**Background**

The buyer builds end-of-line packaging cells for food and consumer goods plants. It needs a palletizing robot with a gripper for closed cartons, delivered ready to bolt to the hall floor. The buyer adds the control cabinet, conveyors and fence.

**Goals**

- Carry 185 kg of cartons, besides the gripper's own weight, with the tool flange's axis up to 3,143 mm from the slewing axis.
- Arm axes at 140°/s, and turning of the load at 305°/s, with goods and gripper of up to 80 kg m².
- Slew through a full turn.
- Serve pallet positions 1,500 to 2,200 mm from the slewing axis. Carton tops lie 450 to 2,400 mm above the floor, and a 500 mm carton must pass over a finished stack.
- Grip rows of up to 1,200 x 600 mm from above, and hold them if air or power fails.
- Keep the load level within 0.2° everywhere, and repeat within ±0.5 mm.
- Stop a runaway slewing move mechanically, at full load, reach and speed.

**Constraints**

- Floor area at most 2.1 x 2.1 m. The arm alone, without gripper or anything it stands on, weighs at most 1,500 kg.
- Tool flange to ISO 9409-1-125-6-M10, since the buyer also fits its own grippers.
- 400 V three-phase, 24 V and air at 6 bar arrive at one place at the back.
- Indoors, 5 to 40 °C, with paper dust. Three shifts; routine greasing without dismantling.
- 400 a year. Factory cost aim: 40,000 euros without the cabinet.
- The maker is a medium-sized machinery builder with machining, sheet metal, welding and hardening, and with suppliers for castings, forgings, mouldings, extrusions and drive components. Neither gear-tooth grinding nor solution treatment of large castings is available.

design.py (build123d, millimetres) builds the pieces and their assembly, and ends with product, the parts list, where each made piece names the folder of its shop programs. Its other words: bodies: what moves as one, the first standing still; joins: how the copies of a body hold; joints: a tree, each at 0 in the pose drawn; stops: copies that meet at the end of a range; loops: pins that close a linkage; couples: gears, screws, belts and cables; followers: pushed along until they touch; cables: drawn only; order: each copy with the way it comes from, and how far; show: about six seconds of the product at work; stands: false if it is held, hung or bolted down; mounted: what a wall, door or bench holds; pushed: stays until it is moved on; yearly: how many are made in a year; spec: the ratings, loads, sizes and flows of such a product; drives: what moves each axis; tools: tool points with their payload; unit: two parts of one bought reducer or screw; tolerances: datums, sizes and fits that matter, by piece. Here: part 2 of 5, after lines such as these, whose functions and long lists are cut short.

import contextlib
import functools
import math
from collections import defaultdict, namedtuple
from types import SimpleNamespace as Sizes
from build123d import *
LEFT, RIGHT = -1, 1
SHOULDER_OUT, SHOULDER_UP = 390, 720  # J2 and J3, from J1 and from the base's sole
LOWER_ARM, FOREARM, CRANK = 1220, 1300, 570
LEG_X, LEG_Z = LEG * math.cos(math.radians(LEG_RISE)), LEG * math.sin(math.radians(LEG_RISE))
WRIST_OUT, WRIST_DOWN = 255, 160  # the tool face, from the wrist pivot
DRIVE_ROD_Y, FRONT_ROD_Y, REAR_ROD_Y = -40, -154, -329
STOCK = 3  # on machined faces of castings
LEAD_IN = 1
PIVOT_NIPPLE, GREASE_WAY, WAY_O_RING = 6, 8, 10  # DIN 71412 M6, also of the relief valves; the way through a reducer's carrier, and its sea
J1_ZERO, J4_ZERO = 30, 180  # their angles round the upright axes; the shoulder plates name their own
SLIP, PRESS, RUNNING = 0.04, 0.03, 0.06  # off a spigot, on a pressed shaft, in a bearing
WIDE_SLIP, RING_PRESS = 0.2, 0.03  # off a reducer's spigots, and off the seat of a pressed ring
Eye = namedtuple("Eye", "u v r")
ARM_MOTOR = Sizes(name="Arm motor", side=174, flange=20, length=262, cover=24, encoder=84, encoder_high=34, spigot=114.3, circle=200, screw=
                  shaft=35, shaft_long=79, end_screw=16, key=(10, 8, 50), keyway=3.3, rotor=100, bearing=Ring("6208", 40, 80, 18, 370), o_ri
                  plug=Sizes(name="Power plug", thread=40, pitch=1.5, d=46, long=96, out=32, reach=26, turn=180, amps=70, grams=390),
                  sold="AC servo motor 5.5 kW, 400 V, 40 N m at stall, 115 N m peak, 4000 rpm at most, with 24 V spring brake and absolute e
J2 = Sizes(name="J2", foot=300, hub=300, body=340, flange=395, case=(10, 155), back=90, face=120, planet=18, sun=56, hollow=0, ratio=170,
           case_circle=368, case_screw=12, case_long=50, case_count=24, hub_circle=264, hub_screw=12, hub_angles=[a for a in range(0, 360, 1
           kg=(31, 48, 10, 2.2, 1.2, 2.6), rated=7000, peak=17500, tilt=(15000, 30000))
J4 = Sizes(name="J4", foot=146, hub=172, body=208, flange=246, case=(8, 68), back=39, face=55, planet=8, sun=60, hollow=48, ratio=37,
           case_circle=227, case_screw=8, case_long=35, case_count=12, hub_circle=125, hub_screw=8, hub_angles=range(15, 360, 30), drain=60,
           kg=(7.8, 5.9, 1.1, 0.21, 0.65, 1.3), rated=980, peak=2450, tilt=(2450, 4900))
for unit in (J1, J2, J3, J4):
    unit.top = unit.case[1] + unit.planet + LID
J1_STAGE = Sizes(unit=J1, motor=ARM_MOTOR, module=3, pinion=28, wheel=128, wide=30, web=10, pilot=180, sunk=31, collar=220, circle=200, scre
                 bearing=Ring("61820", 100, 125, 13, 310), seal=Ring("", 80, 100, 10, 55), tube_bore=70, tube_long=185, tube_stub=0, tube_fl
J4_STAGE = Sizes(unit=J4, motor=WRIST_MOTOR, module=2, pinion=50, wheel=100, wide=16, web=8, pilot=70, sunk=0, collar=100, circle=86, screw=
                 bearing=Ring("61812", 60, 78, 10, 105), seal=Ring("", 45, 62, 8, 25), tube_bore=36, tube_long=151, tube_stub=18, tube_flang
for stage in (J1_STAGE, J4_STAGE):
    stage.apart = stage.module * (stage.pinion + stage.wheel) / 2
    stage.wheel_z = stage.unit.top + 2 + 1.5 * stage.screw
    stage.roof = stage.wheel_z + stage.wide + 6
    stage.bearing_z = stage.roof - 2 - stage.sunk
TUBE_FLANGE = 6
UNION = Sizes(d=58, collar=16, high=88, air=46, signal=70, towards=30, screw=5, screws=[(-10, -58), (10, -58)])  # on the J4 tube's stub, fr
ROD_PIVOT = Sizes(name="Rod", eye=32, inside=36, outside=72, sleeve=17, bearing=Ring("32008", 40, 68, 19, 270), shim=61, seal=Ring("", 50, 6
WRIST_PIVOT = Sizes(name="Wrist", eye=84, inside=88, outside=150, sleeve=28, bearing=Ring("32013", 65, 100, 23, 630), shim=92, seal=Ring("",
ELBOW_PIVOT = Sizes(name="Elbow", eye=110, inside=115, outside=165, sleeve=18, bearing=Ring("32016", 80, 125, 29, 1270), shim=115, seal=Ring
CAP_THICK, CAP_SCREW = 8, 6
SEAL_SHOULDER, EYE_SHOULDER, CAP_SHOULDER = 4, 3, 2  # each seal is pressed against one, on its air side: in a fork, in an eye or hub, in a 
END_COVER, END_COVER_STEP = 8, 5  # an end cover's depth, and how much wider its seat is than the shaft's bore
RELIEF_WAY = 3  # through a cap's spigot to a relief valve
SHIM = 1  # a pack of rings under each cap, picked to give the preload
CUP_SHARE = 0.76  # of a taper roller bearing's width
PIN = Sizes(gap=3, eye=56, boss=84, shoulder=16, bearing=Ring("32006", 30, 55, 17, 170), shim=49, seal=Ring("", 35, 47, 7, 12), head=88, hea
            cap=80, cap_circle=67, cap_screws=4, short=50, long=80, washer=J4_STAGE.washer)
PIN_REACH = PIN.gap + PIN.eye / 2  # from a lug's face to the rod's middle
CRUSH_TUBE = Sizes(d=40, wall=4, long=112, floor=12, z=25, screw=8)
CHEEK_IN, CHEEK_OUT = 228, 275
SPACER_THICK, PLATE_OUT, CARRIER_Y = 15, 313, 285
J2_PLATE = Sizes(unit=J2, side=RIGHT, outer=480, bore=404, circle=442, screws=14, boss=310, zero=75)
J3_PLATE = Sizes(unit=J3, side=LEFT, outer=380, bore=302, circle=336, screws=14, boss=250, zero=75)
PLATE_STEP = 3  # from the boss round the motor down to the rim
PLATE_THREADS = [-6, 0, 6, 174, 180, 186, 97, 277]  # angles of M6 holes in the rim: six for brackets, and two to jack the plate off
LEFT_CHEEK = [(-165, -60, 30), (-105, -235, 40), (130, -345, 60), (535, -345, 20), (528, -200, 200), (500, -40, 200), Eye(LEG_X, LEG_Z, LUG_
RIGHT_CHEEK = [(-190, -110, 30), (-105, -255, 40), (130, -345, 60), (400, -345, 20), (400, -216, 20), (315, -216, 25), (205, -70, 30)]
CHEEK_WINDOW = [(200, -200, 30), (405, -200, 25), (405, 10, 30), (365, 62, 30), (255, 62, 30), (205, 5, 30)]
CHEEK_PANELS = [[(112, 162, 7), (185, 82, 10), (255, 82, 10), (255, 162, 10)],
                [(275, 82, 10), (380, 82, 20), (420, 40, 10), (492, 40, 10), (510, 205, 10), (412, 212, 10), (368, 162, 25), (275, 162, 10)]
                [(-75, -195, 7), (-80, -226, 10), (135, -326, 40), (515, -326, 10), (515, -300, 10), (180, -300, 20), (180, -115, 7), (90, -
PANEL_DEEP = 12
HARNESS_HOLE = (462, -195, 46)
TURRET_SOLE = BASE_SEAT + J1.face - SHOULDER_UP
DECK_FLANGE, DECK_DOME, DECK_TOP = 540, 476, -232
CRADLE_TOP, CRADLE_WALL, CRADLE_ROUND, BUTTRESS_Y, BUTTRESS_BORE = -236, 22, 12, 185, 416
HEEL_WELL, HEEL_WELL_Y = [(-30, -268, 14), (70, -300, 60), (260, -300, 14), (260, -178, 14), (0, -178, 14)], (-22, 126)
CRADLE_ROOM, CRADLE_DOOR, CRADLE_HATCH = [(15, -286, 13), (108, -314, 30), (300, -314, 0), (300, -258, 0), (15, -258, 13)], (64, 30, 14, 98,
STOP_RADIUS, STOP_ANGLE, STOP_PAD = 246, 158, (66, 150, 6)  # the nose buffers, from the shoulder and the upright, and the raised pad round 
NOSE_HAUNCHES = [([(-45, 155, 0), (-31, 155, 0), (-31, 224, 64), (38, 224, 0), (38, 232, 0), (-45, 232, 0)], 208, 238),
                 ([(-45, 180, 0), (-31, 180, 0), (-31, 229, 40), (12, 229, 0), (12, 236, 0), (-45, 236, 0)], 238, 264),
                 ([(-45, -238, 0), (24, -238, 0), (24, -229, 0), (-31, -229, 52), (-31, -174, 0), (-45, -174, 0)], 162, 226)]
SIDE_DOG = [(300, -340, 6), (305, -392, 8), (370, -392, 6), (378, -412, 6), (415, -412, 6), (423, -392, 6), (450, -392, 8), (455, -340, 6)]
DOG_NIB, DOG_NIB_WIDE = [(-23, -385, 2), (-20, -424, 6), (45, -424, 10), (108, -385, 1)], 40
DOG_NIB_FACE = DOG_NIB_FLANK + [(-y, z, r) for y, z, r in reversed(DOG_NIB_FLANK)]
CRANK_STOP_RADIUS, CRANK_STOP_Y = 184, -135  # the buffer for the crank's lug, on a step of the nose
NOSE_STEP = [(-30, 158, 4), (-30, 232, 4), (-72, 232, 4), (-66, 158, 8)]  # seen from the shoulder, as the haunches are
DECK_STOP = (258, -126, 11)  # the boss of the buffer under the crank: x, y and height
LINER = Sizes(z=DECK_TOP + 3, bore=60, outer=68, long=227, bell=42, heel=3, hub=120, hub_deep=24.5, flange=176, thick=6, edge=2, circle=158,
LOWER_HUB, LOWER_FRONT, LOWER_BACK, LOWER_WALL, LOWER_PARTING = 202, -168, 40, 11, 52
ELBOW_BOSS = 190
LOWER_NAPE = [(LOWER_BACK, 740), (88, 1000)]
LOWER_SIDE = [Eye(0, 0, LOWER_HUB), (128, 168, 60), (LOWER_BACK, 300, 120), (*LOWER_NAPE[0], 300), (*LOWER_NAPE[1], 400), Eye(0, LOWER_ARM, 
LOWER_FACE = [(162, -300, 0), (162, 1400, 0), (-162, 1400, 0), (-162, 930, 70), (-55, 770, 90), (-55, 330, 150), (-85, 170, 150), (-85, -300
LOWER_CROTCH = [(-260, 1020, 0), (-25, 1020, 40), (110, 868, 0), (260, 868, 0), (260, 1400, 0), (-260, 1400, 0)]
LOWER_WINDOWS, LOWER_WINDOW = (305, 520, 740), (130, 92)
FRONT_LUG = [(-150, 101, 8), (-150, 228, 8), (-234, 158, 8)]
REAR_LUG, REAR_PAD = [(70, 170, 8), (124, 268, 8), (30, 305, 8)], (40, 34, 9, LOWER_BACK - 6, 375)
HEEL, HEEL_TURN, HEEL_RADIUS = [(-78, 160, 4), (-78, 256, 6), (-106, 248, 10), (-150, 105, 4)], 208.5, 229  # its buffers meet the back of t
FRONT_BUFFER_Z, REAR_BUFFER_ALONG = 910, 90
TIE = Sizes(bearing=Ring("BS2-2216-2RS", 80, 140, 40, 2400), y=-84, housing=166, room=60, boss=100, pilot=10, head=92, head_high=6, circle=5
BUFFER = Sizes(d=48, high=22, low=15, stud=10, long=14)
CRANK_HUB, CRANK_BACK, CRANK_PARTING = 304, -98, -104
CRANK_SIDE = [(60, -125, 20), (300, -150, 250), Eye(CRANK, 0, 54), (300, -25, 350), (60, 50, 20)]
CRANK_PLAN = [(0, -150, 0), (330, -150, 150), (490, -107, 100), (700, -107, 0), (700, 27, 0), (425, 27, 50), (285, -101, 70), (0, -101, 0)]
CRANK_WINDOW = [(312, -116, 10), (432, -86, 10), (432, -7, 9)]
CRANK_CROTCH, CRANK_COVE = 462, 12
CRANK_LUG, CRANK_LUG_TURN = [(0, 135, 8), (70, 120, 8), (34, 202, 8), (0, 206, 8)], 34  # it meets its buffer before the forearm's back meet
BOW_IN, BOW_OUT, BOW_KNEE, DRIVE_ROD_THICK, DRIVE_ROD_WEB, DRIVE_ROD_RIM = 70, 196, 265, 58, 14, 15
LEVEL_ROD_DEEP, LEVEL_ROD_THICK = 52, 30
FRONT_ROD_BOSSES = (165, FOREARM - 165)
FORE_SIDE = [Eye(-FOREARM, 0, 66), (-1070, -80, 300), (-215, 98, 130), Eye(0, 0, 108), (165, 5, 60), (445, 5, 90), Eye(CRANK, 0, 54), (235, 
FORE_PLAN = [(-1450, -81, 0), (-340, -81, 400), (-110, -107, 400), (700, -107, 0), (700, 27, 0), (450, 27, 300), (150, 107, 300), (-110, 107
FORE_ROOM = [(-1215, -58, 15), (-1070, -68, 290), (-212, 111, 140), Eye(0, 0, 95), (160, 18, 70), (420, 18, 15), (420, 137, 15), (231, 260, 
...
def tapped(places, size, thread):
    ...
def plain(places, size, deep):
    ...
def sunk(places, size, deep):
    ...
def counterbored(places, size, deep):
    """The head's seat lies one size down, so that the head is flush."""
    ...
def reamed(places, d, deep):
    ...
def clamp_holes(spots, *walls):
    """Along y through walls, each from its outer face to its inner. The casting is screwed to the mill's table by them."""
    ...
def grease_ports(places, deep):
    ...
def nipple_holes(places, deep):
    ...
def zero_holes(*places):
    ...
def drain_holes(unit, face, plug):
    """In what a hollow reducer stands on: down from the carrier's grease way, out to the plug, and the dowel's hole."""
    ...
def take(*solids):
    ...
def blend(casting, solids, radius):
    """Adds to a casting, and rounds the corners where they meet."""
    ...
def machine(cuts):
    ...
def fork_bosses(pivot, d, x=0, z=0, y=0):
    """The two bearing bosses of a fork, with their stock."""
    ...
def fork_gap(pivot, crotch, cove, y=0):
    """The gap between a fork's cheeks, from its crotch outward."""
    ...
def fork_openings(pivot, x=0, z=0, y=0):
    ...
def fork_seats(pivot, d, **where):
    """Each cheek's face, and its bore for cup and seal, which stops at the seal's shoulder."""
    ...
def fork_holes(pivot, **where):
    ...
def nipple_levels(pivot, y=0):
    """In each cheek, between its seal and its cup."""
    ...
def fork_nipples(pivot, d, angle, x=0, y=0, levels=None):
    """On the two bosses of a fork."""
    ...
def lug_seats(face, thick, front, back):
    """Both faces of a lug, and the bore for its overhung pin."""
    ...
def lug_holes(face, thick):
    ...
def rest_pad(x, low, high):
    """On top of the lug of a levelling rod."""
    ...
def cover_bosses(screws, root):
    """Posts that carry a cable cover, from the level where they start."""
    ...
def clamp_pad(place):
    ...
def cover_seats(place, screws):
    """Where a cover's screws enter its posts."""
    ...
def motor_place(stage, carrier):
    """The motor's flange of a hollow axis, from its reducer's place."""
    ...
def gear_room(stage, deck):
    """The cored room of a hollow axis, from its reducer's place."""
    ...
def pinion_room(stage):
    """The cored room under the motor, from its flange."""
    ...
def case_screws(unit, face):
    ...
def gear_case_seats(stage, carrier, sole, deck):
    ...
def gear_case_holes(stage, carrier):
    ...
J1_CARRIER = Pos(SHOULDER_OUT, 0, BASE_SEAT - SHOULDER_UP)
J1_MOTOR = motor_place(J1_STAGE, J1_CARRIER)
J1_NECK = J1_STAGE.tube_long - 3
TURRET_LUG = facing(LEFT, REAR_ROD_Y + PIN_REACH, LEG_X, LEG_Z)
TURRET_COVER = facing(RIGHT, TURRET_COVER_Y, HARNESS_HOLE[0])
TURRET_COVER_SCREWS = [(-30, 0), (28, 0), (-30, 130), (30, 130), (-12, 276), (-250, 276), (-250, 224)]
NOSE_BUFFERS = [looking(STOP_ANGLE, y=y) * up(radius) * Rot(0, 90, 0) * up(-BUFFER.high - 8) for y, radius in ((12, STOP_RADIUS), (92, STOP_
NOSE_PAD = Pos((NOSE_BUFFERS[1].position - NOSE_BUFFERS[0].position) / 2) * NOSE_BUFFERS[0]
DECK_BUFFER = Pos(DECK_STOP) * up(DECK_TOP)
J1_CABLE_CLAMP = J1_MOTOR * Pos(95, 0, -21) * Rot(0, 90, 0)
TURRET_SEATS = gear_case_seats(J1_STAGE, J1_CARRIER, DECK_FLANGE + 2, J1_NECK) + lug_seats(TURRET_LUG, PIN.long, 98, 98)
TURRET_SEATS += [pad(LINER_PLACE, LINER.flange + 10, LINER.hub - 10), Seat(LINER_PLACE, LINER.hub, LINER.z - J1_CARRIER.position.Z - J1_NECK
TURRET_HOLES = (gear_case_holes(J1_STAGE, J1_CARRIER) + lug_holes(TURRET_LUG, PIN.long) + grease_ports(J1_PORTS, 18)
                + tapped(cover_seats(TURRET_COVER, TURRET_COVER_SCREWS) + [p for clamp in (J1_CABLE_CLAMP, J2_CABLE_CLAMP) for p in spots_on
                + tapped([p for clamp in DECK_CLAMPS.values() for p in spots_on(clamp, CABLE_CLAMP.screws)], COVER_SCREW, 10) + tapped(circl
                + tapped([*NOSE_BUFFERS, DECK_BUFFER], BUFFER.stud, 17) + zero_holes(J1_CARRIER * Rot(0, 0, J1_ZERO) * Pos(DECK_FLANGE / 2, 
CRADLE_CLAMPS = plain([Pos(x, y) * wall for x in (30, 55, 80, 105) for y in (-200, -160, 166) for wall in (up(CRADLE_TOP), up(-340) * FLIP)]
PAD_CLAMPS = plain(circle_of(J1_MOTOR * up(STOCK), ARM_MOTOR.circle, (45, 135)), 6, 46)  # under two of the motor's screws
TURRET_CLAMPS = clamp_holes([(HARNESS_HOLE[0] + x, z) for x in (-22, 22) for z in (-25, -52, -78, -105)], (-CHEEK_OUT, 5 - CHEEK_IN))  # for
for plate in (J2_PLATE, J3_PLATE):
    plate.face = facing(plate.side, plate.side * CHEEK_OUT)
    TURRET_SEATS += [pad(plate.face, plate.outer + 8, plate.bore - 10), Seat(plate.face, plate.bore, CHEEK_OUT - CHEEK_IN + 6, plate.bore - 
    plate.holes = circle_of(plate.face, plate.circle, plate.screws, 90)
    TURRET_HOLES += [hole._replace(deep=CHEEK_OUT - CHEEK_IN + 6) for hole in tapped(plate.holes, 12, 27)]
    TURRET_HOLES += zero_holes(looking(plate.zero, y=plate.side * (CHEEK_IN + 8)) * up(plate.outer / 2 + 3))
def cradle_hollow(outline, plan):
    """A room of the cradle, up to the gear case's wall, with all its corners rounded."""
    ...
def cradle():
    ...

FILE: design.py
@functools.cache
def turret_casting():
    wall, lug, motor = CHEEK_OUT - STOCK, TURRET_LUG.position.Y, J1_MOTOR.position
    with BuildPart() as turret:
        with Locations((SHOULDER_OUT, 0, 0)):
            add(spun([(0, TURRET_SOLE - STOCK), (DECK_FLANGE, TURRET_SOLE - STOCK), (DECK_FLANGE, TURRET_SOLE + 42, 6), (DECK_DOME, TURRET_SOLE + 48, 6), (DECK_DOME, TURRET_SOLE + 60), (0, TURRET_SOLE + 60)]))
            add(drafted(disc(DECK_DOME), TURRET_SOLE + 60, DECK_TOP, TURRET_SOLE, 28, "z"))
            add(drafted(disc(LINER.flange + 8), DECK_TOP - 5, LINER.z + STOCK, TURRET_SOLE, axis="z"))
        blend(turret, drafted(disc(156, motor.X, motor.Y), TURRET_SOLE + 20, motor.Z - 20, 0, 12, "z"), 5)  # the J1 motor's tower
        add(drafted(oblong(182, 182, 18, motor.X, motor.Y), motor.Z - 42, motor.Z + STOCK, 0, 4, "z", draft=0))
        add(cradle())
        add([looking(STOP_ANGLE) * prism(*haunch, "z") for haunch in NOSE_HAUNCHES])
        add(NOSE_PAD * drafted(oblong(*STOP_PAD[:2], 10), -24, STOP_PAD[2], -24, 2, "z", draft=0))
        add(looking(STOP_ANGLE) * prism(NOSE_STEP, -CHEEK_IN - 8, CRANK_STOP_Y + 32))
        add(prism(DOG_NIB, -DOG_NIB_WIDE, DOG_NIB_WIDE) & prism(DOG_NIB_FACE, -50, 150, "x"))
        blend(turret, DECK_BUFFER * drafted(disc(BUFFER.d + 2), -DECK_STOP[2] - 2, 0, -20, axis="z"), 3)
        add(clamp_pad(J1_CABLE_CLAMP))
        add(drafted(LEFT_CHEEK, -wall, -CHEEK_IN, -CHEEK_IN - 10, 8))
        add(drafted(RIGHT_CHEEK, CHEEK_IN, wall, CHEEK_IN + 10, 8))
        take(*[cradle_hollow(*room) for room in ((HEEL_WELL, HEEL_WELL_Y), (CRADLE_ROOM, (-CHEEK_IN, HEEL_WELL_Y[0] - CRADLE_WALL)), (CRADLE_ROOM, (HEEL_WELL_Y[1] + CRADLE_WALL, CHEEK_IN)))])
        take(prism(oblong(*CRADLE_DOOR), -100, BUTTRESS_Y), prism(disc(*CRADLE_HATCH), CRADLE_TOP - 2 * CRADLE_WALL, CRADLE_TOP + 1, "z"))
        take(opening(CHEEK_WINDOW, -CHEEK_OUT, -CHEEK_IN + 1, 0))
        take(*[drafted(panel, -wall - 1, -wall + PANEL_DEEP, -wall - 1, 4, draft=8) for panel in CHEEK_PANELS[:2]])
        take(drafted(CHEEK_PANELS[2], -wall - 1, -wall + PANEL_DEEP, -wall - 1, 4, draft=8) - prism(disc(DECK_FLANGE + 8, SHOULDER_OUT), -400, 0, "z"))
        add(drafted(SIDE_DOG, -318, -wall - 1, 0, 3))
        add(drafted(oblong(150, 30, 6, 378, -333), -305, -CHEEK_IN - 15, 0, 3))
        for plate in (J2_PLATE, J3_PLATE):
            add(drafted(disc(plate.outer + 6), *sorted((plate.side * (CHEEK_IN - 5), plate.side * (CHEEK_OUT + STOCK))), 0))
            take(opening(disc(plate.bore - 10), *sorted((plate.side * (CHEEK_IN - 6), plate.side * (CHEEK_OUT + 5))), 0))
        blend(turret, drafted(disc(96, LEG_X, LEG_Z), lug - STOCK, lug + PIN.long + STOCK, 0), 3)
        add(rest_pad(LEG_X, 1 - wall, -CHEEK_IN - 1))
        add(cover_bosses(cover_seats(TURRET_COVER, TURRET_COVER_SCREWS), -wall + 15))
        take(opening(disc(PIN.seal.bore - 9, LEG_X, LEG_Z), lug - 5, lug + PIN.long + 5, 0))
        take(*[seat * spun(tube(0, BUFFER.d + 4, 0, STOP_PAD[2] + 1)) for seat in NOSE_BUFFERS])
        hole, thick = HARNESS_HOLE[2], wall - CHEEK_IN  # flared at both ends, so that the harness meets no edge
        take(facing(LEFT, -CHEEK_IN, *HARNESS_HOLE[:2]) * spun([(0, -1), (hole + 12, -1), (hole, 11), (hole + 1, thick - 11), (hole + 12, thick + 1), (0, thick + 1)]))
        take(J1_CARRIER * spun(gear_room(J1_STAGE, J1_NECK)), J1_MOTOR * spun(pinion_room(J1_STAGE)))
        take(J1_CARRIER * spun(tube(0, LINER.hub - 10, J1_NECK + STOCK, J1_STAGE.pad)))
    return turret.part


def make_turret():
    with BuildPart() as turret:
        add(turret_casting())
        machine(TURRET_SEATS)
        machine(TURRET_HOLES + CRADLE_CLAMPS + PAD_CLAMPS + TURRET_CLAMPS)
    return turret.part


# ---- lower arm
def hub_face(plate):
    """Where the flange of a shoulder reducer's case bears on its link."""
    return facing(plate.side, plate.side * (CARRIER_Y - plate.unit.face))


def hub_seats(plate, d):
    unit = plate.unit
    return [pad(hub_face(plate), d, unit.body - 10), Seat(hub_face(plate), unit.body, unit.case[1] - unit.face + 3, unit.body - 14, True)]


def hub_room(plate):
    """The grease room round the reducer's inner end."""
    unit = plate.unit
    mouth, floor = (plate.side * (CARRIER_Y - h) for h in (unit.face - 5, unit.top + 6))
    return drafted(disc(unit.body - 6), *sorted((mouth, floor)), mouth, 5)


def hub_holes(plate):
    unit = plate.unit
    return tapped(case_screws(unit, hub_face(plate)), unit.case_screw, 2 * unit.case_screw + 3)


NAPE_LEAN = (Vector(LOWER_NAPE[1]) - Vector(LOWER_NAPE[0])).get_angle(Vector(0, 1))
ARM_BUFFERS = ([on_draft(looking(90, LOWER_FRONT, z=FRONT_BUFFER_Z), y, LOWER_PARTING) for y in (-48, 48)]
               + [on_draft(looking(-90 - NAPE_LEAN, LOWER_BACK, z=LOWER_NAPE[0][1]) * Pos(-REAR_BUFFER_ALONG, 0), y, LOWER_PARTING) for y in (-42, 14)])
HEEL_BUFFERS = [on_draft(looking(HEEL_TURN) * looking(-90, HEEL[0][0], z=HEEL_RADIUS), LOWER_PARTING + side * 28, LOWER_PARTING) for side in (LEFT, RIGHT)]
J2_NIPPLE = on_draft(looking(95) * up(LOWER_HUB), 112, LOWER_PARTING)
ELBOW_NIPPLES = [on_draft(looking(-20, z=LOWER_ARM) * up(102), y, LOWER_PARTING) for y in nipple_levels(ELBOW_PIVOT)]
ELBOW_RELIEF = [up(LOWER_ARM) * place for place in fork_nipples(ELBOW_PIVOT, ELBOW_BOSS, 0, levels=[5.5 - ELBOW_PIVOT.outside])]
TIE_FACE = facing(LEFT, LOWER_FACE[-1][0])
LOWER_ARM_SEATS = (hub_seats(J2_PLATE, 2 * LOWER_HUB + 4) + fork_seats(ELBOW_PIVOT, 206, z=LOWER_ARM)
                   + [pad(TIE_FACE, TIE.housing + 2, TIE.bearing.outer - 10), Seat(TIE_FACE, TIE.bearing.outer + SLIP / 2, TIE.bearing.width + 5, TIE.bearing.outer - 14, True)])
LOWER_ARM_CLAMPS = clamp_holes([(-125, 260), (15, 260)], (163, 130), (-80, -40)) + clamp_holes([(-64, 960)], (163, 130), (-163, -130))
LOWER_ARM_HOLES = (hub_holes(J2_PLATE) + fork_holes(ELBOW_PIVOT, z=LOWER_ARM) + grease_ports([J2_NIPPLE], 38) + tapped(ARM_BUFFERS + HEEL_BUFFERS, BUFFER.stud, 17)
                   + nipple_holes(ELBOW_NIPPLES + ELBOW_RELIEF, 40) + zero_holes(looking(J2_PLATE.zero, y=130) * up(LOWER_HUB - 2)))


@functools.cache
def lower_arm_skin():
    with BuildPart() as arm:
        add(sculpted(LOWER_SIDE, LOWER_FACE, "x", LOWER_PARTING, 16))
        blend(arm, drafted(FRONT_LUG, -50, 145, LOWER_PARTING, 4), 6)
        blend(arm, drafted(REAR_LUG, -30, 135, LOWER_PARTING, 4), 6)
        blend(arm, drafted(oblong(*REAR_PAD), -32, 135, LOWER_PARTING, 4), 3)
        blend(arm, looking(HEEL_TURN) * drafted(HEEL, LOWER_PARTING - 58, LOWER_PARTING + 58, LOWER_PARTING, 2), 4)
        add(drafted(disc(2 * LOWER_HUB - 5), 135, hub_face(J2_PLATE).position.Y + STOCK, 0))
        add(fork_bosses(ELBOW_PIVOT, ELBOW_BOSS, z=LOWER_ARM))
        add(drafted(disc(TIE.housing), TIE_FACE.position.Y - STOCK, TIE.y, LOWER_PARTING))
        take(drafted(disc(TIE.bearing.outer - 10), TIE.y - 5, TIE.y + TIE.room, TIE.y - 5, 6))
        take(hub_room(J2_PLATE), *fork_openings(ELBOW_PIVOT, z=LOWER_ARM))
    return arm.part


def lower_arm_windows(beyond=20):
    """Three in front and two behind."""
    long, wide = LOWER_WINDOW
    return [prism(oblong(wide, long, wide / 2 - 4, LOWER_PARTING, z), LOWER_FRONT - beyond, LOWER_BACK + beyond if k else -100, "x") for k, z in enumerate(LOWER_WINDOWS)]


@functools.cache
def lower_arm_room():
    with BuildPart() as room:
        add(sculpted(LOWER_SIDE, LOWER_FACE, "x", LOWER_PARTING, 8, LOWER_WALL, LOWER_WALL))
        take(prism([(-260, 870, 0), (-140, 870, 8), (-140, 1006, 8), (-32, 1006, 30), (28, 936, 8), (28, 805, 8), (260, 805, 0), (260, 1400, 0), (-260, 1400, 0)], -200, 200))
        take(prism(disc(2 * LOWER_HUB - 6), CARRIER_Y - J2.top - 6 - LOWER_WALL, 200))
        take(drafted(disc(TIE.housing), TIE.y, TIE.y + TIE.room + LOWER_WALL, TIE.y, 16))
    return room.part


@functools.cache
def lower_arm_casting():
    with BuildPart() as arm:
        add(lower_arm_skin())
        take(prism(LOWER_CROTCH, -ELBOW_PIVOT.inside, ELBOW_PIVOT.inside))
        take(*lower_arm_windows())
        take(lower_arm_room())
    return arm.part


def make_lower_arm():
    with BuildPart() as arm:
        add(lower_arm_casting())
        machine(LOWER_ARM_SEATS)
        machine(LOWER_ARM_HOLES + LOWER_ARM_CLAMPS)
    return arm.part


# ---- crank
J3_NIPPLE = on_draft(looking(-30) * up(CRANK_HUB / 2), -140, CRANK_PARTING)
CRANK_NIPPLES, TAIL_NIPPLES = (fork_nipples(ROD_PIVOT, 114, angle, CRANK, DRIVE_ROD_Y) for angle in (-90, -110))
JOURNAL_FACE = facing(RIGHT, TIE.y)
CRANK_SEATS = (hub_seats(J3_PLATE, CRANK_HUB + 2) + fork_seats(ROD_PIVOT, 114, x=CRANK, y=DRIVE_ROD_Y)
               + [pad(JOURNAL_FACE, TIE.boss + 4, TIE.bearing.bore - 10), Seat(JOURNAL_FACE, TIE.bearing.bore, TIE.pilot, 0, True)])
CRANK_CLAMPS = clamp_holes([(-79, 159)], (-171, -97)) + clamp_holes([(250, -115)], (-151, -98)) + clamp_holes([(400, -52)], (-140, -80), (10, -50))
CRANK_HOLES = (hub_holes(J3_PLATE) + fork_holes(ROD_PIVOT, x=CRANK, y=DRIVE_ROD_Y) + grease_ports([J3_NIPPLE], 34) + nipple_holes(CRANK_NIPPLES, 25)
               + zero_holes(looking(J3_PLATE.zero, y=-150) * up(CRANK_HUB / 2 - 1)) + tapped(circle_of(JOURNAL_FACE * up(-TIE.pilot), TIE.circle, TIE.screws), TIE.screw, 18))


@functools.cache
def crank_casting():
    with BuildPart() as crank:
        add(sculpted(CRANK_SIDE, CRANK_PLAN, "z", CRANK_PARTING, 2.5))
        add(drafted(disc(CRANK_HUB), hub_face(J3_PLATE).position.Y - STOCK, CRANK_BACK, CRANK_PARTING, 3))
        blend(crank, looking(CRANK_LUG_TURN) * drafted(CRANK_LUG, -170, CRANK_BACK - 1, CRANK_PARTING, 3), 3)
        blend(crank, drafted(disc(TIE.boss + 2), CRANK_PARTING, TIE.y + STOCK, CRANK_PARTING), 6)
        take(drafted(disc(TIE.bearing.bore - 10), TIE.y - TIE.pilot + STOCK, TIE.y + 5, TIE.y + 5, 3))
        add(fork_bosses(ROD_PIVOT, 114, x=CRANK, y=DRIVE_ROD_Y))
        take(prism(CRANK_WINDOW, -200, 200, "z"), fork_gap(ROD_PIVOT, CRANK_CROTCH, CRANK_COVE, DRIVE_ROD_Y), hub_room(J3_PLATE), *fork_openings(ROD_PIVOT, x=CRANK, y=DRIVE_ROD_Y))
    return crank.part


def make_crank():
    with BuildPart() as crank:
        add(crank_casting())
        machine(CRANK_SEATS)
        machine(CRANK_HOLES + CRANK_CLAMPS)
    return crank.part


# ---- drive rod
def eye_seats(pivot, d, x=0, z=0, land=0):
    """Both faces of an eye, and its bore: right through, or one land from each side."""
    bore, faces = pivot.bearing.bore, [facing(side, side * pivot.eye, x, z) for side in (LEFT, RIGHT)]
    bores = [Seat(face, bore, land + 1, bore - 10, True) for face in faces] if land else [Seat(faces[0], bore, 2 * pivot.eye + 1, bore - 10, True)]
    return [pad(face, d + 2, bore - 10) for face in faces] + bores


DRIVE_ROD_CLAMPS = clamp_holes([(65, 125), (65, LOWER_ARM - 125)], (-10, 10))
DRIVE_ROD_SEATS = [seat for z in (0, LOWER_ARM) for seat in eye_seats(ROD_PIVOT, 76, z=z)]


@functools.cache
def drive_rod_casting():
    half, rim, middle = DRIVE_ROD_THICK / 2, DRIVE_ROD_RIM, LOWER_ARM / 2
    side = [Eye(0, 0, 50), (BOW_OUT, BOW_KNEE, 220), (BOW_OUT, LOWER_ARM - BOW_KNEE, 220), Eye(0, LOWER_ARM, 50), (BOW_IN, LOWER_ARM - BOW_KNEE + 15, 160), (BOW_IN, BOW_KNEE - 15, 160)]
    lower = [(18, 112, 10), (74, 84, 10), (BOW_OUT - rim, BOW_KNEE + 4, 205), (BOW_OUT - rim, middle - 10, 10), (BOW_IN + rim, middle - 10, 10), (BOW_IN + rim, BOW_KNEE - 18, 175)]
    upper = [(x, LOWER_ARM - z, r) for x, z, r in reversed(lower)]
    with BuildPart() as rod:
        add(drafted(side, -half, half, 0, 5))
        take(*[drafted(pocket, *sorted((s * DRIVE_ROD_WEB / 2, s * (half + 1))), s * (half + 1), 5, draft=5) for pocket in (lower, upper) for s in (LEFT, RIGHT)])
        for z in (0, LOWER_ARM):
            blend(rod, drafted(disc(76, 0, z), -ROD_PIVOT.eye - STOCK, ROD_PIVOT.eye + STOCK, 0), 2.5)
            take(opening(disc(ROD_PIVOT.bearing.bore - 10, 0, z), -40, 40, 0))
    return rod.part


def make_drive_rod():
    with BuildPart() as rod:
        add(drive_rod_casting())
        machine(DRIVE_ROD_SEATS + DRIVE_ROD_CLAMPS)
    return rod.part

# ---- levelling rods
def rod_eye_seats(mouth):
    """The bores for two bearings, a seal and its shoulder, all from the cap's side."""
    cast, deep, floor = PIN.seal.bore, PIN.gap + PIN.eye - PIN.shoulder, PIN.eye - EYE_SHOULDER
    return [pad(mouth, PIN.boss + 4, cast), Seat(mouth, PIN.bearing.outer, deep, cast, True), Seat(mouth * up(-deep), PIN.seal.outer, floor - deep, cast, True),
            Seat(mouth * up(-floor), PIN.seal.bore + 6, EYE_SHOULDER + 1, cast, True, lead_in=False), pad(mouth * up(-PIN.eye) * FLIP, PIN.boss + 4, cast)]


REAR_ROD_MOUTHS = [facing(LEFT, -PIN.eye / 2, z=z) for z in (0, LOWER_ARM)]
FRONT_ROD_MOUTHS = [facing(RIGHT, PIN.eye / 2), facing(LEFT, -PIN.eye / 2, z=FOREARM)]
ROD_COVER = facing(RIGHT, ROD_COVER_Y - REAR_ROD_Y)
ROD_COVER_SCREWS = [(u, -v) for u in (-32, 32) for v in (ROD_COVER_FROM + 20, ROD_COVER_FROM + 110, ROD_COVER_TO - 110, ROD_COVER_TO - 20)]
REAR_ROD_SEATS, FRONT_ROD_SEATS = ([seat for mouth in mouths for seat in rod_eye_seats(mouth)] for mouths in (REAR_ROD_MOUTHS, FRONT_ROD_MOUTHS))
REAR_ROD_HOLES, FRONT_ROD_HOLES = ([hole for mouth in mouths for hole in tapped(circle_of(mouth, PIN.cap_circle, PIN.cap_screws), 5, 10)] for mouths in (REAR_ROD_MOUTHS, FRONT_ROD_MOUTHS))
REAR_ROD_CLAMPS, FRONT_ROD_CLAMPS = (clamp_holes([(0, 80), (0, long - 80)], (-12, 12)) for long in (LOWER_ARM, FOREARM))
EYE_NIPPLE = on_draft(up(-PIN.eye / 2) * Rot(90, 0, 0) * looking(-90) * up(PIN.boss / 2 + 1), PIN.shoulder - 0.5 - PIN_REACH, 0)  # between the seal and the inner cup
REAR_ROD_NIPPLES, FRONT_ROD_NIPPLES = ([mouth * EYE_NIPPLE for mouth in mouths] for mouths in (REAR_ROD_MOUTHS, FRONT_ROD_MOUTHS))
REAR_ROD_HOLES += tapped(cover_seats(ROD_COVER, ROD_COVER_SCREWS), COVER_SCREW, 12) + nipple_holes(REAR_ROD_NIPPLES, 21)
FRONT_ROD_PADS = [facing(LEFT, -LEVEL_ROD_THICK / 2 - 6, z=z) for z in FRONT_ROD_BOSSES]
FRONT_ROD_HOLES += tapped(FRONT_ROD_PADS, COVER_SCREW, 10) + nipple_holes(FRONT_ROD_NIPPLES, 21)


def level_rod(long):
    half = LEVEL_ROD_THICK / 2
    with BuildPart() as rod:
        add(drafted(oblong(LEVEL_ROD_DEEP, long, 10, v=long / 2), -half, half, 0, 6))
        for z, inward in ((0, 1), (long, -1)):
            blend(rod, drafted(disc(PIN.boss + 2, 0, z), -PIN.eye / 2 - STOCK, PIN.eye / 2 + STOCK, 0), 10)
            take(opening(disc(PIN.seal.bore, 0, z), -40, 40, 0))
            take(*[drafted(oblong(26, 90, 10, v=z + inward * 100), *sorted((s * (half - 5), s * (half + 1))), s * (half + 1), 3, draft=8) for s in (LEFT, RIGHT)])
    return rod.part


@functools.cache
def front_rod_casting():
    with BuildPart() as rod:
        add(level_rod(FOREARM))
        blend(rod, cover_bosses(FRONT_ROD_PADS, 0), 3)
    return rod.part


@functools.cache
def rear_rod_casting():
    with BuildPart() as rod:
        add(level_rod(LOWER_ARM))
        add(cover_bosses(cover_seats(ROD_COVER, ROD_COVER_SCREWS), 0))
    return rod.part


def make_front_rod():
    with BuildPart() as rod:
        add(front_rod_casting())
        machine(FRONT_ROD_SEATS)
        machine(FRONT_ROD_HOLES + FRONT_ROD_CLAMPS)
    return rod.part


def make_rear_rod():
    with BuildPart() as rod:
        add(rear_rod_casting())
        machine(REAR_ROD_SEATS)
        machine(REAR_ROD_HOLES + REAR_ROD_CLAMPS)
    return rod.part


# ---- forearm
FORE_EYE_LAND = 40
FOREARM_SEATS = (eye_seats(ELBOW_PIVOT, 150, land=ELBOW_PIVOT.eye - FORE_HUB_GAP) + eye_seats(WRIST_PIVOT, 96, x=-FOREARM, land=FORE_EYE_LAND)
                 + fork_seats(ROD_PIVOT, 114, x=CRANK, y=DRIVE_ROD_Y))
FORE_PAD_SCREWS = [[Pos(on_draft(Pos(x, 0, z), y, 0).position) for y in (-35, 35)] for x, z in FORE_PADS]
FOREARM_CLAMPS = clamp_holes([(-1160, -5)], (-85, -55), (85, 55)) + clamp_holes([(100, 150)], (-110, -80), (110, 80))
FORE_CLAMP_PLACES = [Pos(x, FORE_PLAN[-1][1] - FORE_WALL, z) * Rot(0, -13, 0) * facing(LEFT) for x, z in FORE_CLAMPS]
FORE_CLAMP_SCREWS = [p * up(-FORE_WALL) * FLIP for clamp in FORE_CLAMP_PLACES for p in spots_on(clamp, CABLE_CLAMP.screws)]
ELBOW_LOCK, WRIST_LOCK = looking(270 - ELBOW_WINDOW_RISE, y=SHAFT_LOCK.elbow), looking(90, -FOREARM, SHAFT_LOCK.wrist)  # opposite the shafts' windows
FOREARM_HOLES = (fork_holes(ROD_PIVOT, x=CRANK, y=DRIVE_ROD_Y) + [hole for pair in FORE_PAD_SCREWS for hole in tapped(pair, COVER_SCREW, 12)] + nipple_holes(TAIL_NIPPLES, 25)
                 + plain(FORE_CLAMP_SCREWS, COVER_SCREW, FORE_WALL) + plain([ELBOW_LOCK * up(108)], SHAFT_LOCK.screw, 18) + tapped([ELBOW_LOCK * up(FORE_HUB / 2)], SHAFT_LOCK.screw, 29)
                 + tapped([WRIST_LOCK * up(FORE_SIDE[0].r - 1.5)], SHAFT_LOCK.screw, 37))


@functools.cache
def forearm_skin():
    with BuildPart() as arm:
        add(sculpted(FORE_SIDE, FORE_PLAN, "z", 0, 15))
        add(drafted(TAIL_LUG, -70, 30, 0))
        blend(arm, [drafted(oblong(34, 36, 7, x, z - 18), -52, 52, 0, 4) for x, z in FORE_PADS], 2.5)
        add(fork_bosses(ROD_PIVOT, 114, x=CRANK, y=DRIVE_ROD_Y))
        for pivot, d, x in ((ELBOW_PIVOT, 154, 0), (WRIST_PIVOT, 98, -FOREARM)):
            blend(arm, drafted(disc(d, x), -pivot.eye - STOCK, pivot.eye + STOCK, 0), 2)
            take(opening(disc(pivot.bearing.bore - 12, x), -pivot.eye - 5, pivot.eye + 5, 0))
        take(*fork_openings(ROD_PIVOT, x=CRANK, y=DRIVE_ROD_Y))
    return arm.part


def forearm_windows(low=-110, high=260):
    long, wide = FORE_WINDOW
    return [prism(oblong(long, wide, wide / 2 - 1, x), low, high, "z") for x in FORE_WINDOWS]


@functools.cache
def forearm_room():
    relief, rib = WRIST_PIVOT.eye - FORE_EYE_LAND, FORE_FEED_RIB
    with BuildPart() as room:
        add(sculpted(FORE_ROOM, FORE_PLAN, "z", 0, 6, FORE_WALL))
        add(drafted([Eye(-FOREARM, 0, 46), (-1190, -46, 10), (-1190, 44, 10)], -relief, relief, 0, 6))
        take(*[drafted(disc(FORE_HUB), *sorted((side * FORE_HUB_GAP, side * 120)), side * 120, 6) for side in (LEFT, RIGHT)])
        slit = looking(90 - ELBOW_WINDOW_RISE) * prism(oblong(FORE_STRUT.slit, FORE_HUB, 0, v=FORE_HUB / 2), -FORE_HUB, FORE_HUB)
        take(facing(RIGHT) * spun(tube(FORE_STRUT.bore, FORE_STRUT.outer, -FORE_HUB_GAP, FORE_HUB_GAP)) - slit)
        for x, z in FORE_PADS:
            take(drafted(oblong(rib.wide, rib.down, 10, x, z - rib.down / 2), rib.start, ELBOW_PIVOT.eye, ELBOW_PIVOT.eye, rib.edge))
            fillet(room.edges(Select.NEW), rib.root)
    return room.part


@functools.cache
def forearm_casting():
    with BuildPart() as arm:
        add(forearm_skin())
        take(fork_gap(ROD_PIVOT, TAIL_CROTCH, TAIL_COVE, DRIVE_ROD_Y), *forearm_windows())
        take(forearm_room())
    return arm.part


def make_forearm():
    with BuildPart() as arm:
        add(forearm_casting())
        machine(FOREARM_SEATS)
        machine(FOREARM_HOLES + FOREARM_CLAMPS)
    return arm.part


# ---- elbow link
LINK_FACE = facing(LEFT, LINK_OUT - STOCK)
LINK_FRONT_LUG = facing(RIGHT, FRONT_ROD_Y - PIN_REACH, -LEG_X, LEG_Z)
LINK_REAR_LUG = facing(LEFT, REAR_ROD_Y + PIN_REACH, LEG_X, LEG_Z)
LINK_BORE_DEEP = LINK_SHOULDER - LINK_FACE.position.Y
HOOD = facing(RIGHT, HOOD_Y) * Rot(0, 0, -HOOD_RISE)
HOOD_SCREWS = [(u, v) for u in (135, 215) for v in (-33, 33)]
LINK_CORE, LINK_SEAL_Y = LINK_SEAL.bore + 6, LINK_HUB_FACE - EYE_SHOULDER
LINK_RELIEF = on_draft(up(LINK_HUB / 2), LINK_SHOULDER - 0.5, LINK_PARTING)  # between the seal and the inner bearing
LINK_SEATS = [pad(LINK_FACE, LINK_COVER.outer + 6, LINK_CORE), Seat(LINK_FACE, ELBOW_PIVOT.bearing.outer, LINK_BORE_DEEP, LINK_CORE, True),
              Seat(facing(LEFT, LINK_SHOULDER), LINK_SEAL.outer, LINK_SEAL_Y - LINK_SHOULDER, LINK_CORE, True),
              pad(facing(RIGHT, LINK_HUB_FACE), LINK_HUB + 2, LINK_CORE), *lug_seats(LINK_FRONT_LUG, PIN.long, 86, 92), *lug_seats(LINK_REAR_LUG, PIN.long, 110, 92)]
LINK_CLAMPS = clamp_holes([(-375, 215), (-150, 40), (370, 205)], (LINK_OUT, LINK_PARTING + LINK_WEB))
LINK_HOLES = (lug_holes(LINK_FRONT_LUG, PIN.long) + lug_holes(LINK_REAR_LUG, PIN.long) + tapped(cover_seats(HOOD, HOOD_SCREWS), COVER_SCREW, 12)
              + tapped(circle_of(LINK_FACE, LINK_COVER.circle, LINK_COVER.screws), CAP_SCREW, 14) + nipple_holes([LINK_RELIEF], 30))


@functools.cache
def elbow_link_casting():
    front, rear = LINK_FRONT_LUG.position.Y, LINK_REAR_LUG.position.Y
    with BuildPart() as link:
        add(drafted(LINK_SIDE, LINK_OUT, LINK_IN, LINK_PARTING, 6))
        take(drafted(LINK_FRONT_POCKET, LINK_OUT - 1, LINK_PARTING - LINK_WEB / 2, LINK_OUT - 1, 6, draft=5))
        take(drafted(LINK_INNER_POCKET, LINK_PARTING + LINK_WEB / 2, LINK_IN + 1, LINK_IN + 1, 8, draft=5))
        add(drafted(disc(LINK_COVER.outer + 5), LINK_FACE.position.Y - STOCK, LINK_PARTING, LINK_PARTING))
        blend(link, drafted(disc(LINK_HUB), LINK_PARTING, LINK_HUB_FACE + STOCK, LINK_PARTING), 10)
        blend(link, drafted(disc(84, -LEG_X, LEG_Z), LINK_PARTING, front + STOCK, LINK_PARTING), 10)
        add(drafted(disc(108, LEG_X, LEG_Z), rear - STOCK, rear + PIN.long + STOCK, LINK_PARTING))
        blend(link, cover_bosses(cover_seats(HOOD, HOOD_SCREWS), LINK_OUT + 8), 2)
        take(drafted(disc(LINK_HEAD_ROOM, -LEG_X, LEG_Z), LINK_OUT - 1, front - PIN.long - STOCK, LINK_OUT - 1))  # the pin's head lies flush
        take(drafted(disc(LINK_HEAD_ROOM, LEG_X, LEG_Z), rear + PIN.long + STOCK, LINK_IN + 1, LINK_IN + 1))  # for the rear pin's head
        take(opening(disc(LINK_CORE), LINK_OUT - 10, LINK_HUB_FACE + 5, LINK_PARTING))
        take(*[opening(disc(PIN.seal.bore - 9, x, LEG_Z), rear - 5, front + 5, LINK_PARTING) for x in (-LEG_X, LEG_X)])
    return link.part


def make_elbow_link():
    with BuildPart() as link:
        add(elbow_link_casting())
        machine(LINK_SEATS)
        machine(LINK_HOLES + LINK_CLAMPS)
    return link.part


# ---- wrist housing
J4_CARRIER = Pos(-WRIST_OUT, 0, J4_Z)
J4_MOTOR = motor_place(J4_STAGE, J4_CARRIER)
WRIST_LUG = facing(LEFT, FRONT_ROD_Y + PIN_REACH, -LEG_X, LEG_Z)
WRIST_CABLE_CLAMP = J4_MOTOR * Pos(WRIST_PAD / 2 + 8, 5, -14) * Rot(0, 90, 0)  # its pad keeps the holes 7 off the motor's bore
UNION_PLACE = J4_CARRIER * up(J4_STAGE.tube_long + J4_STAGE.tube_stub - UNION.collar) * Rot(0, 0, UNION.towards)
UNION_FOOT = WRIST_DECK - UNION_PLACE.position.Z
WRIST_NIPPLES = fork_nipples(WRIST_PIVOT, WRIST_BOSS, -60)
WRIST_RELIEF_IN = 8  # from the cheeks' faces
WRIST_RELIEFS = fork_nipples(WRIST_PIVOT, WRIST_BOSS, 45, levels=[side * (WRIST_PIVOT.outside - WRIST_RELIEF_IN) for side in (LEFT, RIGHT)])
J4_PORTS = spots_on(Pos(-WRIST_OUT, 0, WRIST_DECK), [(-62, -48), (78, 10)])  # grease nipple and vent
WRIST_SEATS = gear_case_seats(J4_STAGE, J4_CARRIER, WRIST_CASE + 2, WRIST_DECK - J4_Z) + fork_seats(WRIST_PIVOT, WRIST_BOSS) + lug_seats(WRIST_LUG, PIN.short, 100, 100)
WRIST_CLAMPS = clamp_holes([(-295, 75), (-295, 150)], (-140, -65)) + clamp_holes([(-122, -40), (-122, -15), (-96, -15)], (-140, -65), (WRIST_HAUNCH_Y + 2, 80))
WRIST_CLAMPS += plain(spots_on(up(WRIST_FLOOR_Z + WRIST_FLOOR_THICK / 2), [(-118, y) for y in (-65, -35, 35, 65)]), 6, 16)
WRIST_HOLES = gear_case_holes(J4_STAGE, J4_CARRIER) + fork_holes(WRIST_PIVOT) + lug_holes(WRIST_LUG, PIN.short) + grease_ports(J4_PORTS, 28)
WRIST_HOLES += (tapped(spots_on(WRIST_CABLE_CLAMP, CABLE_CLAMP.screws), COVER_SCREW, 12) + tapped(spots_on(UNION_PLACE * up(UNION_FOOT), UNION.screws), UNION.screw, 11)
                + nipple_holes(WRIST_NIPPLES + WRIST_RELIEFS, 28) + zero_holes(J4_CARRIER * Rot(0, 0, J4_ZERO) * Pos(WRIST_CASE / 2, 0, J4.face + 10) * Rot(0, 90, 0)))


def wrist_floor():
    """It ties the two arms, and runs out into their bosses in coves."""
    with BuildPart() as floor:
        add(prism(oblong(180, WRIST_FLOOR_THICK, 0, -115, WRIST_FLOOR_Z), -WRIST_PIVOT.inside - 8, WRIST_PIVOT.inside + 8))
        take(fork_gap(WRIST_PIVOT, WRIST_CROTCH, WRIST_COVE))
        fillet(floor.edges(Select.NEW).filter_by(Plane.XY).filter_by_position(Axis.Y, -WRIST_PIVOT.inside - 1, WRIST_PIVOT.inside + 1), 4)
    return floor.part


@functools.cache
def wrist_casting():
    (outer, inner), lug, motor = WRIST_FRAME_Y, WRIST_LUG.position.Y, J4_MOTOR.position
    with BuildPart() as wrist:
        add(sculpted(WRIST_SIDE, [(inner, -200, 0), (inner, 150, 100), (lug + PIN.short - 2, 215, 60), (lug + PIN.short - 2, 400, 0), (lug + 2, 400, 0), (lug + 2, 130, 200), (outer, 40, 200), (outer, -200, 0)], "x", WRIST_PARTING, 6))
        take(*[opening(window, outer - 1, inner + 20, WRIST_PARTING) for window in WRIST_WINDOWS])
        take(*[drafted(pocket, outer - 1, inner - 14, outer - 1, 4, draft=3) for pocket in WRIST_POCKETS])
        add(drafted(disc(WRIST_CASE, -WRIST_OUT), WRIST_SOLE - STOCK, WRIST_SOLE + 28, WRIST_SOLE - STOCK, 5, "z"))
        add(drafted(disc(WRIST_CASE - 20, -WRIST_OUT), WRIST_SOLE, WRIST_DECK, WRIST_SOLE, 10, "z"))
        add(drafted(disc(130, motor.X, motor.Y), WRIST_SOLE + 4, motor.Z - 10, motor.Z, 12, "z"))  # the J4 motor's tower
        add(drafted(oblong(WRIST_PAD, WRIST_PAD, 10, motor.X, motor.Y), motor.Z - 28, motor.Z + STOCK, motor.Z + STOCK, 2, "z", draft=0))
        add(clamp_pad(WRIST_CABLE_CLAMP))
        add(drafted(WRIST_ARM, WRIST_PIVOT.inside, WRIST_PIVOT.inside + 30, WRIST_PIVOT.inside + 10, 6))
        add(drafted(WRIST_HAUNCH, WRIST_PIVOT.inside + 10, WRIST_HAUNCH_Y, WRIST_PIVOT.inside + 10, 6))
        add(wrist_floor())
        add((prism(WRIST_BROW, -150, 100) & prism(BROW_FACE, -600, -300, "x")) - prism(BROW_WINDOW, -600, -300, "x"))
        add(fork_bosses(WRIST_PIVOT, WRIST_BOSS))
        blend(wrist, drafted(disc(98, -LEG_X, LEG_Z), lug - STOCK, lug + PIN.short + STOCK, WRIST_PARTING), 2)
        add(rest_pad(-LEG_X, lug + 3, lug + PIN.short - 3))
        take(*fork_openings(WRIST_PIVOT), opening(disc(PIN.seal.bore - 9, -LEG_X, LEG_Z), lug - 5, lug + PIN.short + 5, WRIST_PARTING))
        take(J4_CARRIER * spun(gear_room(J4_STAGE, WRIST_DECK - J4_Z)), J4_MOTOR * spun(pinion_room(J4_STAGE)))
    return wrist.part


def make_wrist_housing():
    with BuildPart() as wrist:
        add(wrist_casting())
        machine(WRIST_SEATS)
        machine(WRIST_HOLES + WRIST_CLAMPS)
    return wrist.part


# ================================================================ turned pieces
# A profile runs from the bore at the low end, over the outside, and back through the bore. ground: the outer diameters that are ground, to IT6.
Turned = namedtuple("Turned", "profile holes ground", defaults=((), ()))


def turned(piece):
    with BuildPart() as part:
        revolve(section(piece.profile), Axis.Z)
        machine(piece.holes)
    return part.part


def over_carrier(unit, face, angles):
    """Places on a carrier's bolt circle, on a face that looks the other way."""
    return circle_of(face, unit.hub_circle, [-angle for angle in angles])


def motor_plate(plate):
    """Carries a shoulder motor and its reducer's carrier, and centres them in the cheek. z = 0 is the cheek's face."""
    unit, top, carrier = plate.unit, PLATE_OUT - CHEEK_OUT, CARRIER_Y - CHEEK_OUT
    rim = top - PLATE_STEP
    profile = [(unit.body + 8, -6), (plate.bore - 2 * SLIP, -6, LEAD_IN), (plate.bore - 2 * SLIP, SPACER_THICK), (plate.outer, SPACER_THICK, 1), (plate.outer, rim, 3),
               (plate.boss + 2 * PLATE_STEP, rim), (plate.boss, top), (ARM_MOTOR.spigot, top, LEAD_IN), (ARM_MOTOR.spigot, carrier), (unit.foot, carrier), (unit.foot, 4, LEAD_IN), (unit.body + 8, 4)]
    return Turned(profile, counterbored(circle_of(up(rim), plate.circle, plate.screws, 90), 12, rim - SPACER_THICK)
                  + counterbored(over_carrier(unit, up(top), unit.hub_angles), unit.hub_screw, top - carrier)
                  + tapped(circle_of(up(top), ARM_MOTOR.circle, 4, 45), ARM_MOTOR.screw, top - carrier + 4)
                  + grease_ports(over_carrier(unit, up(top), [unit.drain]), top - carrier + 1) + tapped(circle_of(up(rim), plate.circle, PLATE_THREADS), 6, rim - SPACER_THICK + 2))


def spacer_ring(plate):
    """Faced to set its link's place across the turret."""
    return Turned(tube(plate.bore + 0.2, plate.outer + 4, 0, SPACER_THICK, LEAD_IN), plain(circle_of(up(SPACER_THICK), plate.circle, plate.screws, 90), 12, SPACER_THICK))


def bearing_cap(pivot, deep, outer, circle, screws, size=CAP_SCREW, roof=0, seal=None, pocket=None, valve=None, ways=None):
    """z = 0 bears on the boss, with flange sealant; the spigot bears on the cup only. The middle is shut, has a pocket (diameter, floor), or holds a seal.
    Old grease leaves by a relief valve in the cap, or by ways through the spigot, at that level, to a valve in the boss."""
    spigot, middle, holes = pivot.bearing.outer - 2 * SLIP, [(0, CAP_THICK), (0, roof)], sunk(circle_of(up(CAP_THICK), circle, screws), size, CAP_THICK)
    if pocket:
        middle = [(0, CAP_THICK), (0, pocket[1]), pocket, (pocket[0], roof)]
    if seal:
        seat = CAP_THICK - CAP_SHOULDER
        roof = seat - seal.width
        middle = [(seal.bore + 6, CAP_THICK, 0.5), (seal.bore + 6, seat), (seal.outer, seat), (seal.outer, roof, 0.5)]
    if valve:
        holes += tapped([valve], PIVOT_NIPPLE, CAP_THICK - roof + 2)
    if ways:
        holes += [Drilled(p * Rot(0, 90, 0), RELIEF_WAY, 6) for p in circle_of(up(ways), pivot.bearing.outer, screws, 180 / screws)]
    return Turned([(pivot.shim, -deep), (spigot, -deep, 0.5), (spigot, 0), (outer, 0), (outer, CAP_THICK, 0.5), *middle, (pivot.shim, roof)], holes)


def bearing_end(pivot):
    return pivot.eye + pivot.sleeve + pivot.bearing.width


def fork_cap(pivot, **middle):
    return bearing_cap(pivot, pivot.outside - bearing_end(pivot) - SHIM, pivot.cap, pivot.circle, pivot.screws, **middle)


def cover_seat(bore, end):
    """The last corners of a hollow shaft's profile: the step that its end cover is pressed against."""
    return [(bore, end + END_COVER + 1), (bore + END_COVER_STEP, end + END_COVER + 1), (bore + END_COVER_STEP, end, LEAD_IN)]


def fork_sleeve(pivot):  # the seal runs on it
    return Turned(tube(pivot.bearing.bore + 0.1, pivot.seal.bore, 0, pivot.sleeve, 0.8), ground=[pivot.seal.bore])


def fork_shaft(pivot, bore=0, nose=0):
    """Drawn into the eye up to its collar, and out again, by a stud in its end or through its bore; the puller's tube stands on the eye, so the fork bears nothing.
    The collar is the right seal's track. A hollow shaft leads the harness out by its nose, through the cap."""
    d, end, collar, tip = pivot.bearing.bore, bearing_end(pivot) + 1, pivot.eye + pivot.sleeve, pivot.outside + CAP_THICK + 1
    last = [(nose, end), (nose, tip, LEAD_IN), (bore, tip, 2), *cover_seat(bore, -end)] if bore else [(0, end), (0, -end)]
    profile = [(d, -end, LEAD_IN), (d, -pivot.eye), (d + PRESS, 1 - pivot.eye), (d + PRESS, pivot.eye), (pivot.seal.bore, pivot.eye, 0.5), (pivot.seal.bore, collar, 0.8),
               (d, collar), (d, end, LEAD_IN), *last]
    aim = [Drilled(facing(RIGHT, pivot.seal.bore / 2 + 0.3, z=pivot.eye + 10), 6, 7)]  # a bar in it aims the window
    return Turned(profile, aim if bore else tapped([up(end), up(-end) * FLIP], 16, 22), [d, d + PRESS, pivot.seal.bore])


def overhung_pin(lug):
    shank, end, back = PIN.seal.bore - SLIP / 2, PIN.shoulder + 2 * PIN.bearing.width - 1, -lug - CAP_THICK
    profile = [(0, back), (PIN.head, back, 0.5), (PIN.head, -lug), (shank, -lug), (shank, PIN.shoulder, 0.5), (PIN.bearing.bore, PIN.shoulder), (PIN.bearing.bore, end, LEAD_IN), (0, end)]
    return Turned(profile, sunk(circle_of(up(back) * FLIP, PIN.head_circle, PIN.head_screws), CAP_SCREW, CAP_THICK) + tapped([up(end)], 12, 25), [shank, PIN.bearing.bore])


def cable_tube(stage):
    pilot, d, top = stage.unit.hollow - SLIP, stage.seal.bore, stage.tube_long + stage.tube_stub
    profile = [(stage.tube_bore, -TUBE_FLANGE, 2), (stage.tube_flange, -TUBE_FLANGE, 0.5), (stage.tube_flange, 0), (pilot, 0), (pilot, 8, LEAD_IN), (d, 8),
               (d, top, LEAD_IN), (stage.tube_bore, top, 2)]
    stub = tapped(collar_screws(up(top - UNION.collar) * Rot(0, 0, UNION.towards), d), UNION.screw, 7) if stage.tube_stub else []
    return Turned(profile, sunk(circle_of(up(-TUBE_FLANGE) * FLIP, stage.tube_circle, 4), 5, TUBE_FLANGE) + stub)


def collar_screws(union, across):
    """The two screws by which the J4 tube drives the rotary union."""
    return [p * Rot(0, 90, 0) for p in circle_of(union * up(UNION.collar / 2), across, 2, -30)]


ELBOW_END = bearing_end(ELBOW_PIVOT)
NUT_SEAT = 2 * ELBOW_PIVOT.bearing.width + LINK_APART - LINK_SHOULDER
ELBOW_THREAD = Sizes(d=ELBOW_NUT.bore, pitch=2, start=NUT_SEAT + ELBOW_NUT.width + 4, end=NUT_SEAT - 4)
TAB_SLOT = Sizes(wide=TAB_WASHER.tab + 0.4, floor=TAB_WASHER.under_tab - ELBOW_NUT.bore / 2 - 0.5, end=NUT_SEAT - 1)
ELBOW_SHANK, ELBOW_WINDOW_Z = ELBOW_PIVOT.bearing.bore - SLIP / 2, 14
CAP_VALVE, EYE_CAP_VALVE = up(CAP_THICK), Rot(0, 0, 45) * Pos(18, 0, CAP_THICK)
J2_MOTOR_PLATE, J3_MOTOR_PLATE = motor_plate(J2_PLATE), motor_plate(J3_PLATE)
J2_SPACER_RING, J3_SPACER_RING = spacer_ring(J2_PLATE), spacer_ring(J3_PLATE)
ROD_CAP, WRIST_CAP, ELBOW_CAP = fork_cap(ROD_PIVOT, valve=CAP_VALVE), fork_cap(WRIST_PIVOT, ways=-WRIST_RELIEF_IN), fork_cap(ELBOW_PIVOT, valve=CAP_VALVE)
ELBOW_RETAINER, WRIST_RETAINER = fork_cap(ELBOW_PIVOT, seal=LINK_SEAL, ways=-4), fork_cap(WRIST_PIVOT, seal=WRIST_END_SEAL, ways=-WRIST_RELIEF_IN)
LINK_CAP = bearing_cap(ELBOW_PIVOT, -LINK_FACE.position.Y - NUT_SEAT - SHIM, LINK_COVER.outer, LINK_COVER.circle, LINK_COVER.screws, seal=LINK_COVER.seal)
LINK_NIPPLE = Rot(0, 0, HOOD_RISE - 90) * Pos(59, 0, CAP_THICK)  # beside the hood
LINK_CAP.holes.extend(nipple_holes([LINK_NIPPLE], 18))
EYE_CAP = bearing_cap(PIN, PIN.gap + PIN.eye - PIN.shoulder - 2 * PIN.bearing.width - SHIM, PIN.cap + 3, PIN.cap_circle, PIN.cap_screws, 5, roof=-2, pocket=(24, 4.5), valve=EYE_CAP_VALVE)
ROD_SLEEVE, WRIST_SLEEVE, ELBOW_SLEEVE = fork_sleeve(ROD_PIVOT), fork_sleeve(WRIST_PIVOT), fork_sleeve(ELBOW_PIVOT)
LINK_SLEEVE = Turned(tube(ELBOW_PIVOT.bearing.bore + 0.1, LINK_SEAL.bore, 0, -LINK_SHOULDER - ELBOW_END, 0.8), ground=[LINK_SEAL.bore])
SPACER = Sizes(d=ELBOW_PIVOT.bearing.outer - 2 * SLIP, long=(1 - CUP_SHARE) * ELBOW_PIVOT.bearing.width, relief=120.5)  # bears on a cup's narrow rim, clear of the rollers and the tab washer
LINK_SPACER = Turned([(CUP_SHIM.bore, 0, 0.5), (SPACER.d, 0, 0.5), (SPACER.d, SPACER.long, 0.3), (SPACER.relief, SPACER.long, 0.3), (SPACER.relief, 3), (CUP_SHIM.bore, 3)])
CUP_SPACER = Turned(tube(LINK_SEAL.outer, SPACER.d, 0, LINK_APART, 0.5))

CONE_SPACER = Turned(tube(CONE_SHIM.bore, CONE_SHIM.outer, 0, LINK_APART - SHIM, 0.5))
J1_CRUSH_TUBE = Turned([(0, 0), (CRUSH_TUBE.d, 0, 1), (CRUSH_TUBE.d, CRUSH_TUBE.long, 2.5), (CRUSH_TUBE.d - 2 * CRUSH_TUBE.wall, CRUSH_TUBE.long),
                        (CRUSH_TUBE.d - 2 * CRUSH_TUBE.wall, CRUSH_TUBE.floor), (0, CRUSH_TUBE.floor)], tapped([FLIP], CRUSH_TUBE.screw, CRUSH_TUBE.floor + 3))  # the chamfer starts the first fold
ROD_SHAFT, WRIST_SHAFT = fork_shaft(ROD_PIVOT), fork_shaft(WRIST_PIVOT, WRIST_BORE, WRIST_END_SEAL.bore)
ELBOW_SHAFT = Turned([(88, -ELBOW_END - 6, 0.5), (88, -ELBOW_END), (ELBOW_SHANK, -ELBOW_END), (ELBOW_SHANK, ELBOW_THREAD.end - 2),
                      (ELBOW_THREAD.d, ELBOW_THREAD.end), (ELBOW_THREAD.d, ELBOW_THREAD.start, 1.5), (LINK_COVER.seal.bore, ELBOW_THREAD.start),
                      (LINK_COVER.seal.bore, ELBOW_THREAD.start + 14, LEAD_IN), (ELBOW_BORE, ELBOW_THREAD.start + 14, 2), *cover_seat(ELBOW_BORE, -ELBOW_END - 6)], ground=[ELBOW_SHANK])
JOURNAL_SEAT, JOURNAL_END = TIE.bearing.width + 0.1, TIE.bearing.width + TIE.head_high
CRANK_JOURNAL = Turned([(0, -TIE.pilot), (TIE.bearing.bore - SLIP / 2, -TIE.pilot, LEAD_IN), (TIE.bearing.bore - SLIP / 2, 0), (TIE.bearing.bore, 1), (TIE.bearing.bore, JOURNAL_SEAT), (TIE.head, JOURNAL_SEAT),
                        (TIE.head, JOURNAL_END, 1), (0, JOURNAL_END)], plain(circle_of(up(JOURNAL_END), TIE.circle, TIE.screws), TIE.screw, JOURNAL_END + TIE.pilot),
                       [TIE.bearing.bore - SLIP / 2, TIE.bearing.bore])
LONG_PIN, SHORT_PIN = overhung_pin(PIN.long), overhung_pin(PIN.short)
J1_CABLE_TUBE, J4_CABLE_TUBE = cable_tube(J1_STAGE), cable_tube(J4_STAGE)
J1_CABLE_LINER = Turned([(LINER.bore, -LINER.long, LINER.heel), (LINER.outer, -LINER.long), (LINER.outer, -LINER.hub_deep), (LINER.hub - 2 * WIDE_SLIP, -LINER.hub_deep), (LINER.hub - 2 * WIDE_SLIP, 0),
                         (LINER.flange, 0), (LINER.flange, LINER.thick, LINER.edge), (LINER.bore, LINER.thick, LINER.bell)], sunk(circle_of(up(LINER.thick), LINER.circle, LINER.screws), 5, LINER.thick))
TOOL_SCREWS, TOOL_DOWEL = circle_of(FLIP, FLANGE.circle, FLANGE.screws, 30), circle_of(FLIP, FLANGE.circle, 1)
J4_DRAIN, FLANGE_ZERO = (Rot(0, 0, angle) * Pos(FLANGE.outer / 2, 0, 20) * Rot(0, 90, 0) for angle in (J4.drain, J4_ZERO))
TOOL_FLANGE = Turned([(FLANGE.pilot, 0, LEAD_IN), (FLANGE.outer, 0, 1), (FLANGE.outer, FLANGE.thick + 4, 1), (J4.foot, FLANGE.thick + 4, LEAD_IN), (J4.foot, FLANGE.thick),
                      (J4_STAGE.tube_flange + 4, FLANGE.thick), (J4_STAGE.tube_flange + 4, FLANGE.thick - TUBE_FLANGE - 1), (FLANGE.bore, FLANGE.thick - TUBE_FLANGE - 1),
                      (FLANGE.bore, FLANGE.pilot_deep, 2), (FLANGE.pilot, FLANGE.pilot_deep)],
                     counterbored(circle_of(FLIP, J4.hub_circle, J4.hub_angles), J4.hub_screw, FLANGE.thick) + tapped(TOOL_SCREWS, FLANGE.screw, 20) + reamed(TOOL_DOWEL, FLANGE.dowel, 14)
                     + drain_holes(J4, up(FLANGE.thick), J4_DRAIN) + zero_holes(FLANGE_ZERO))
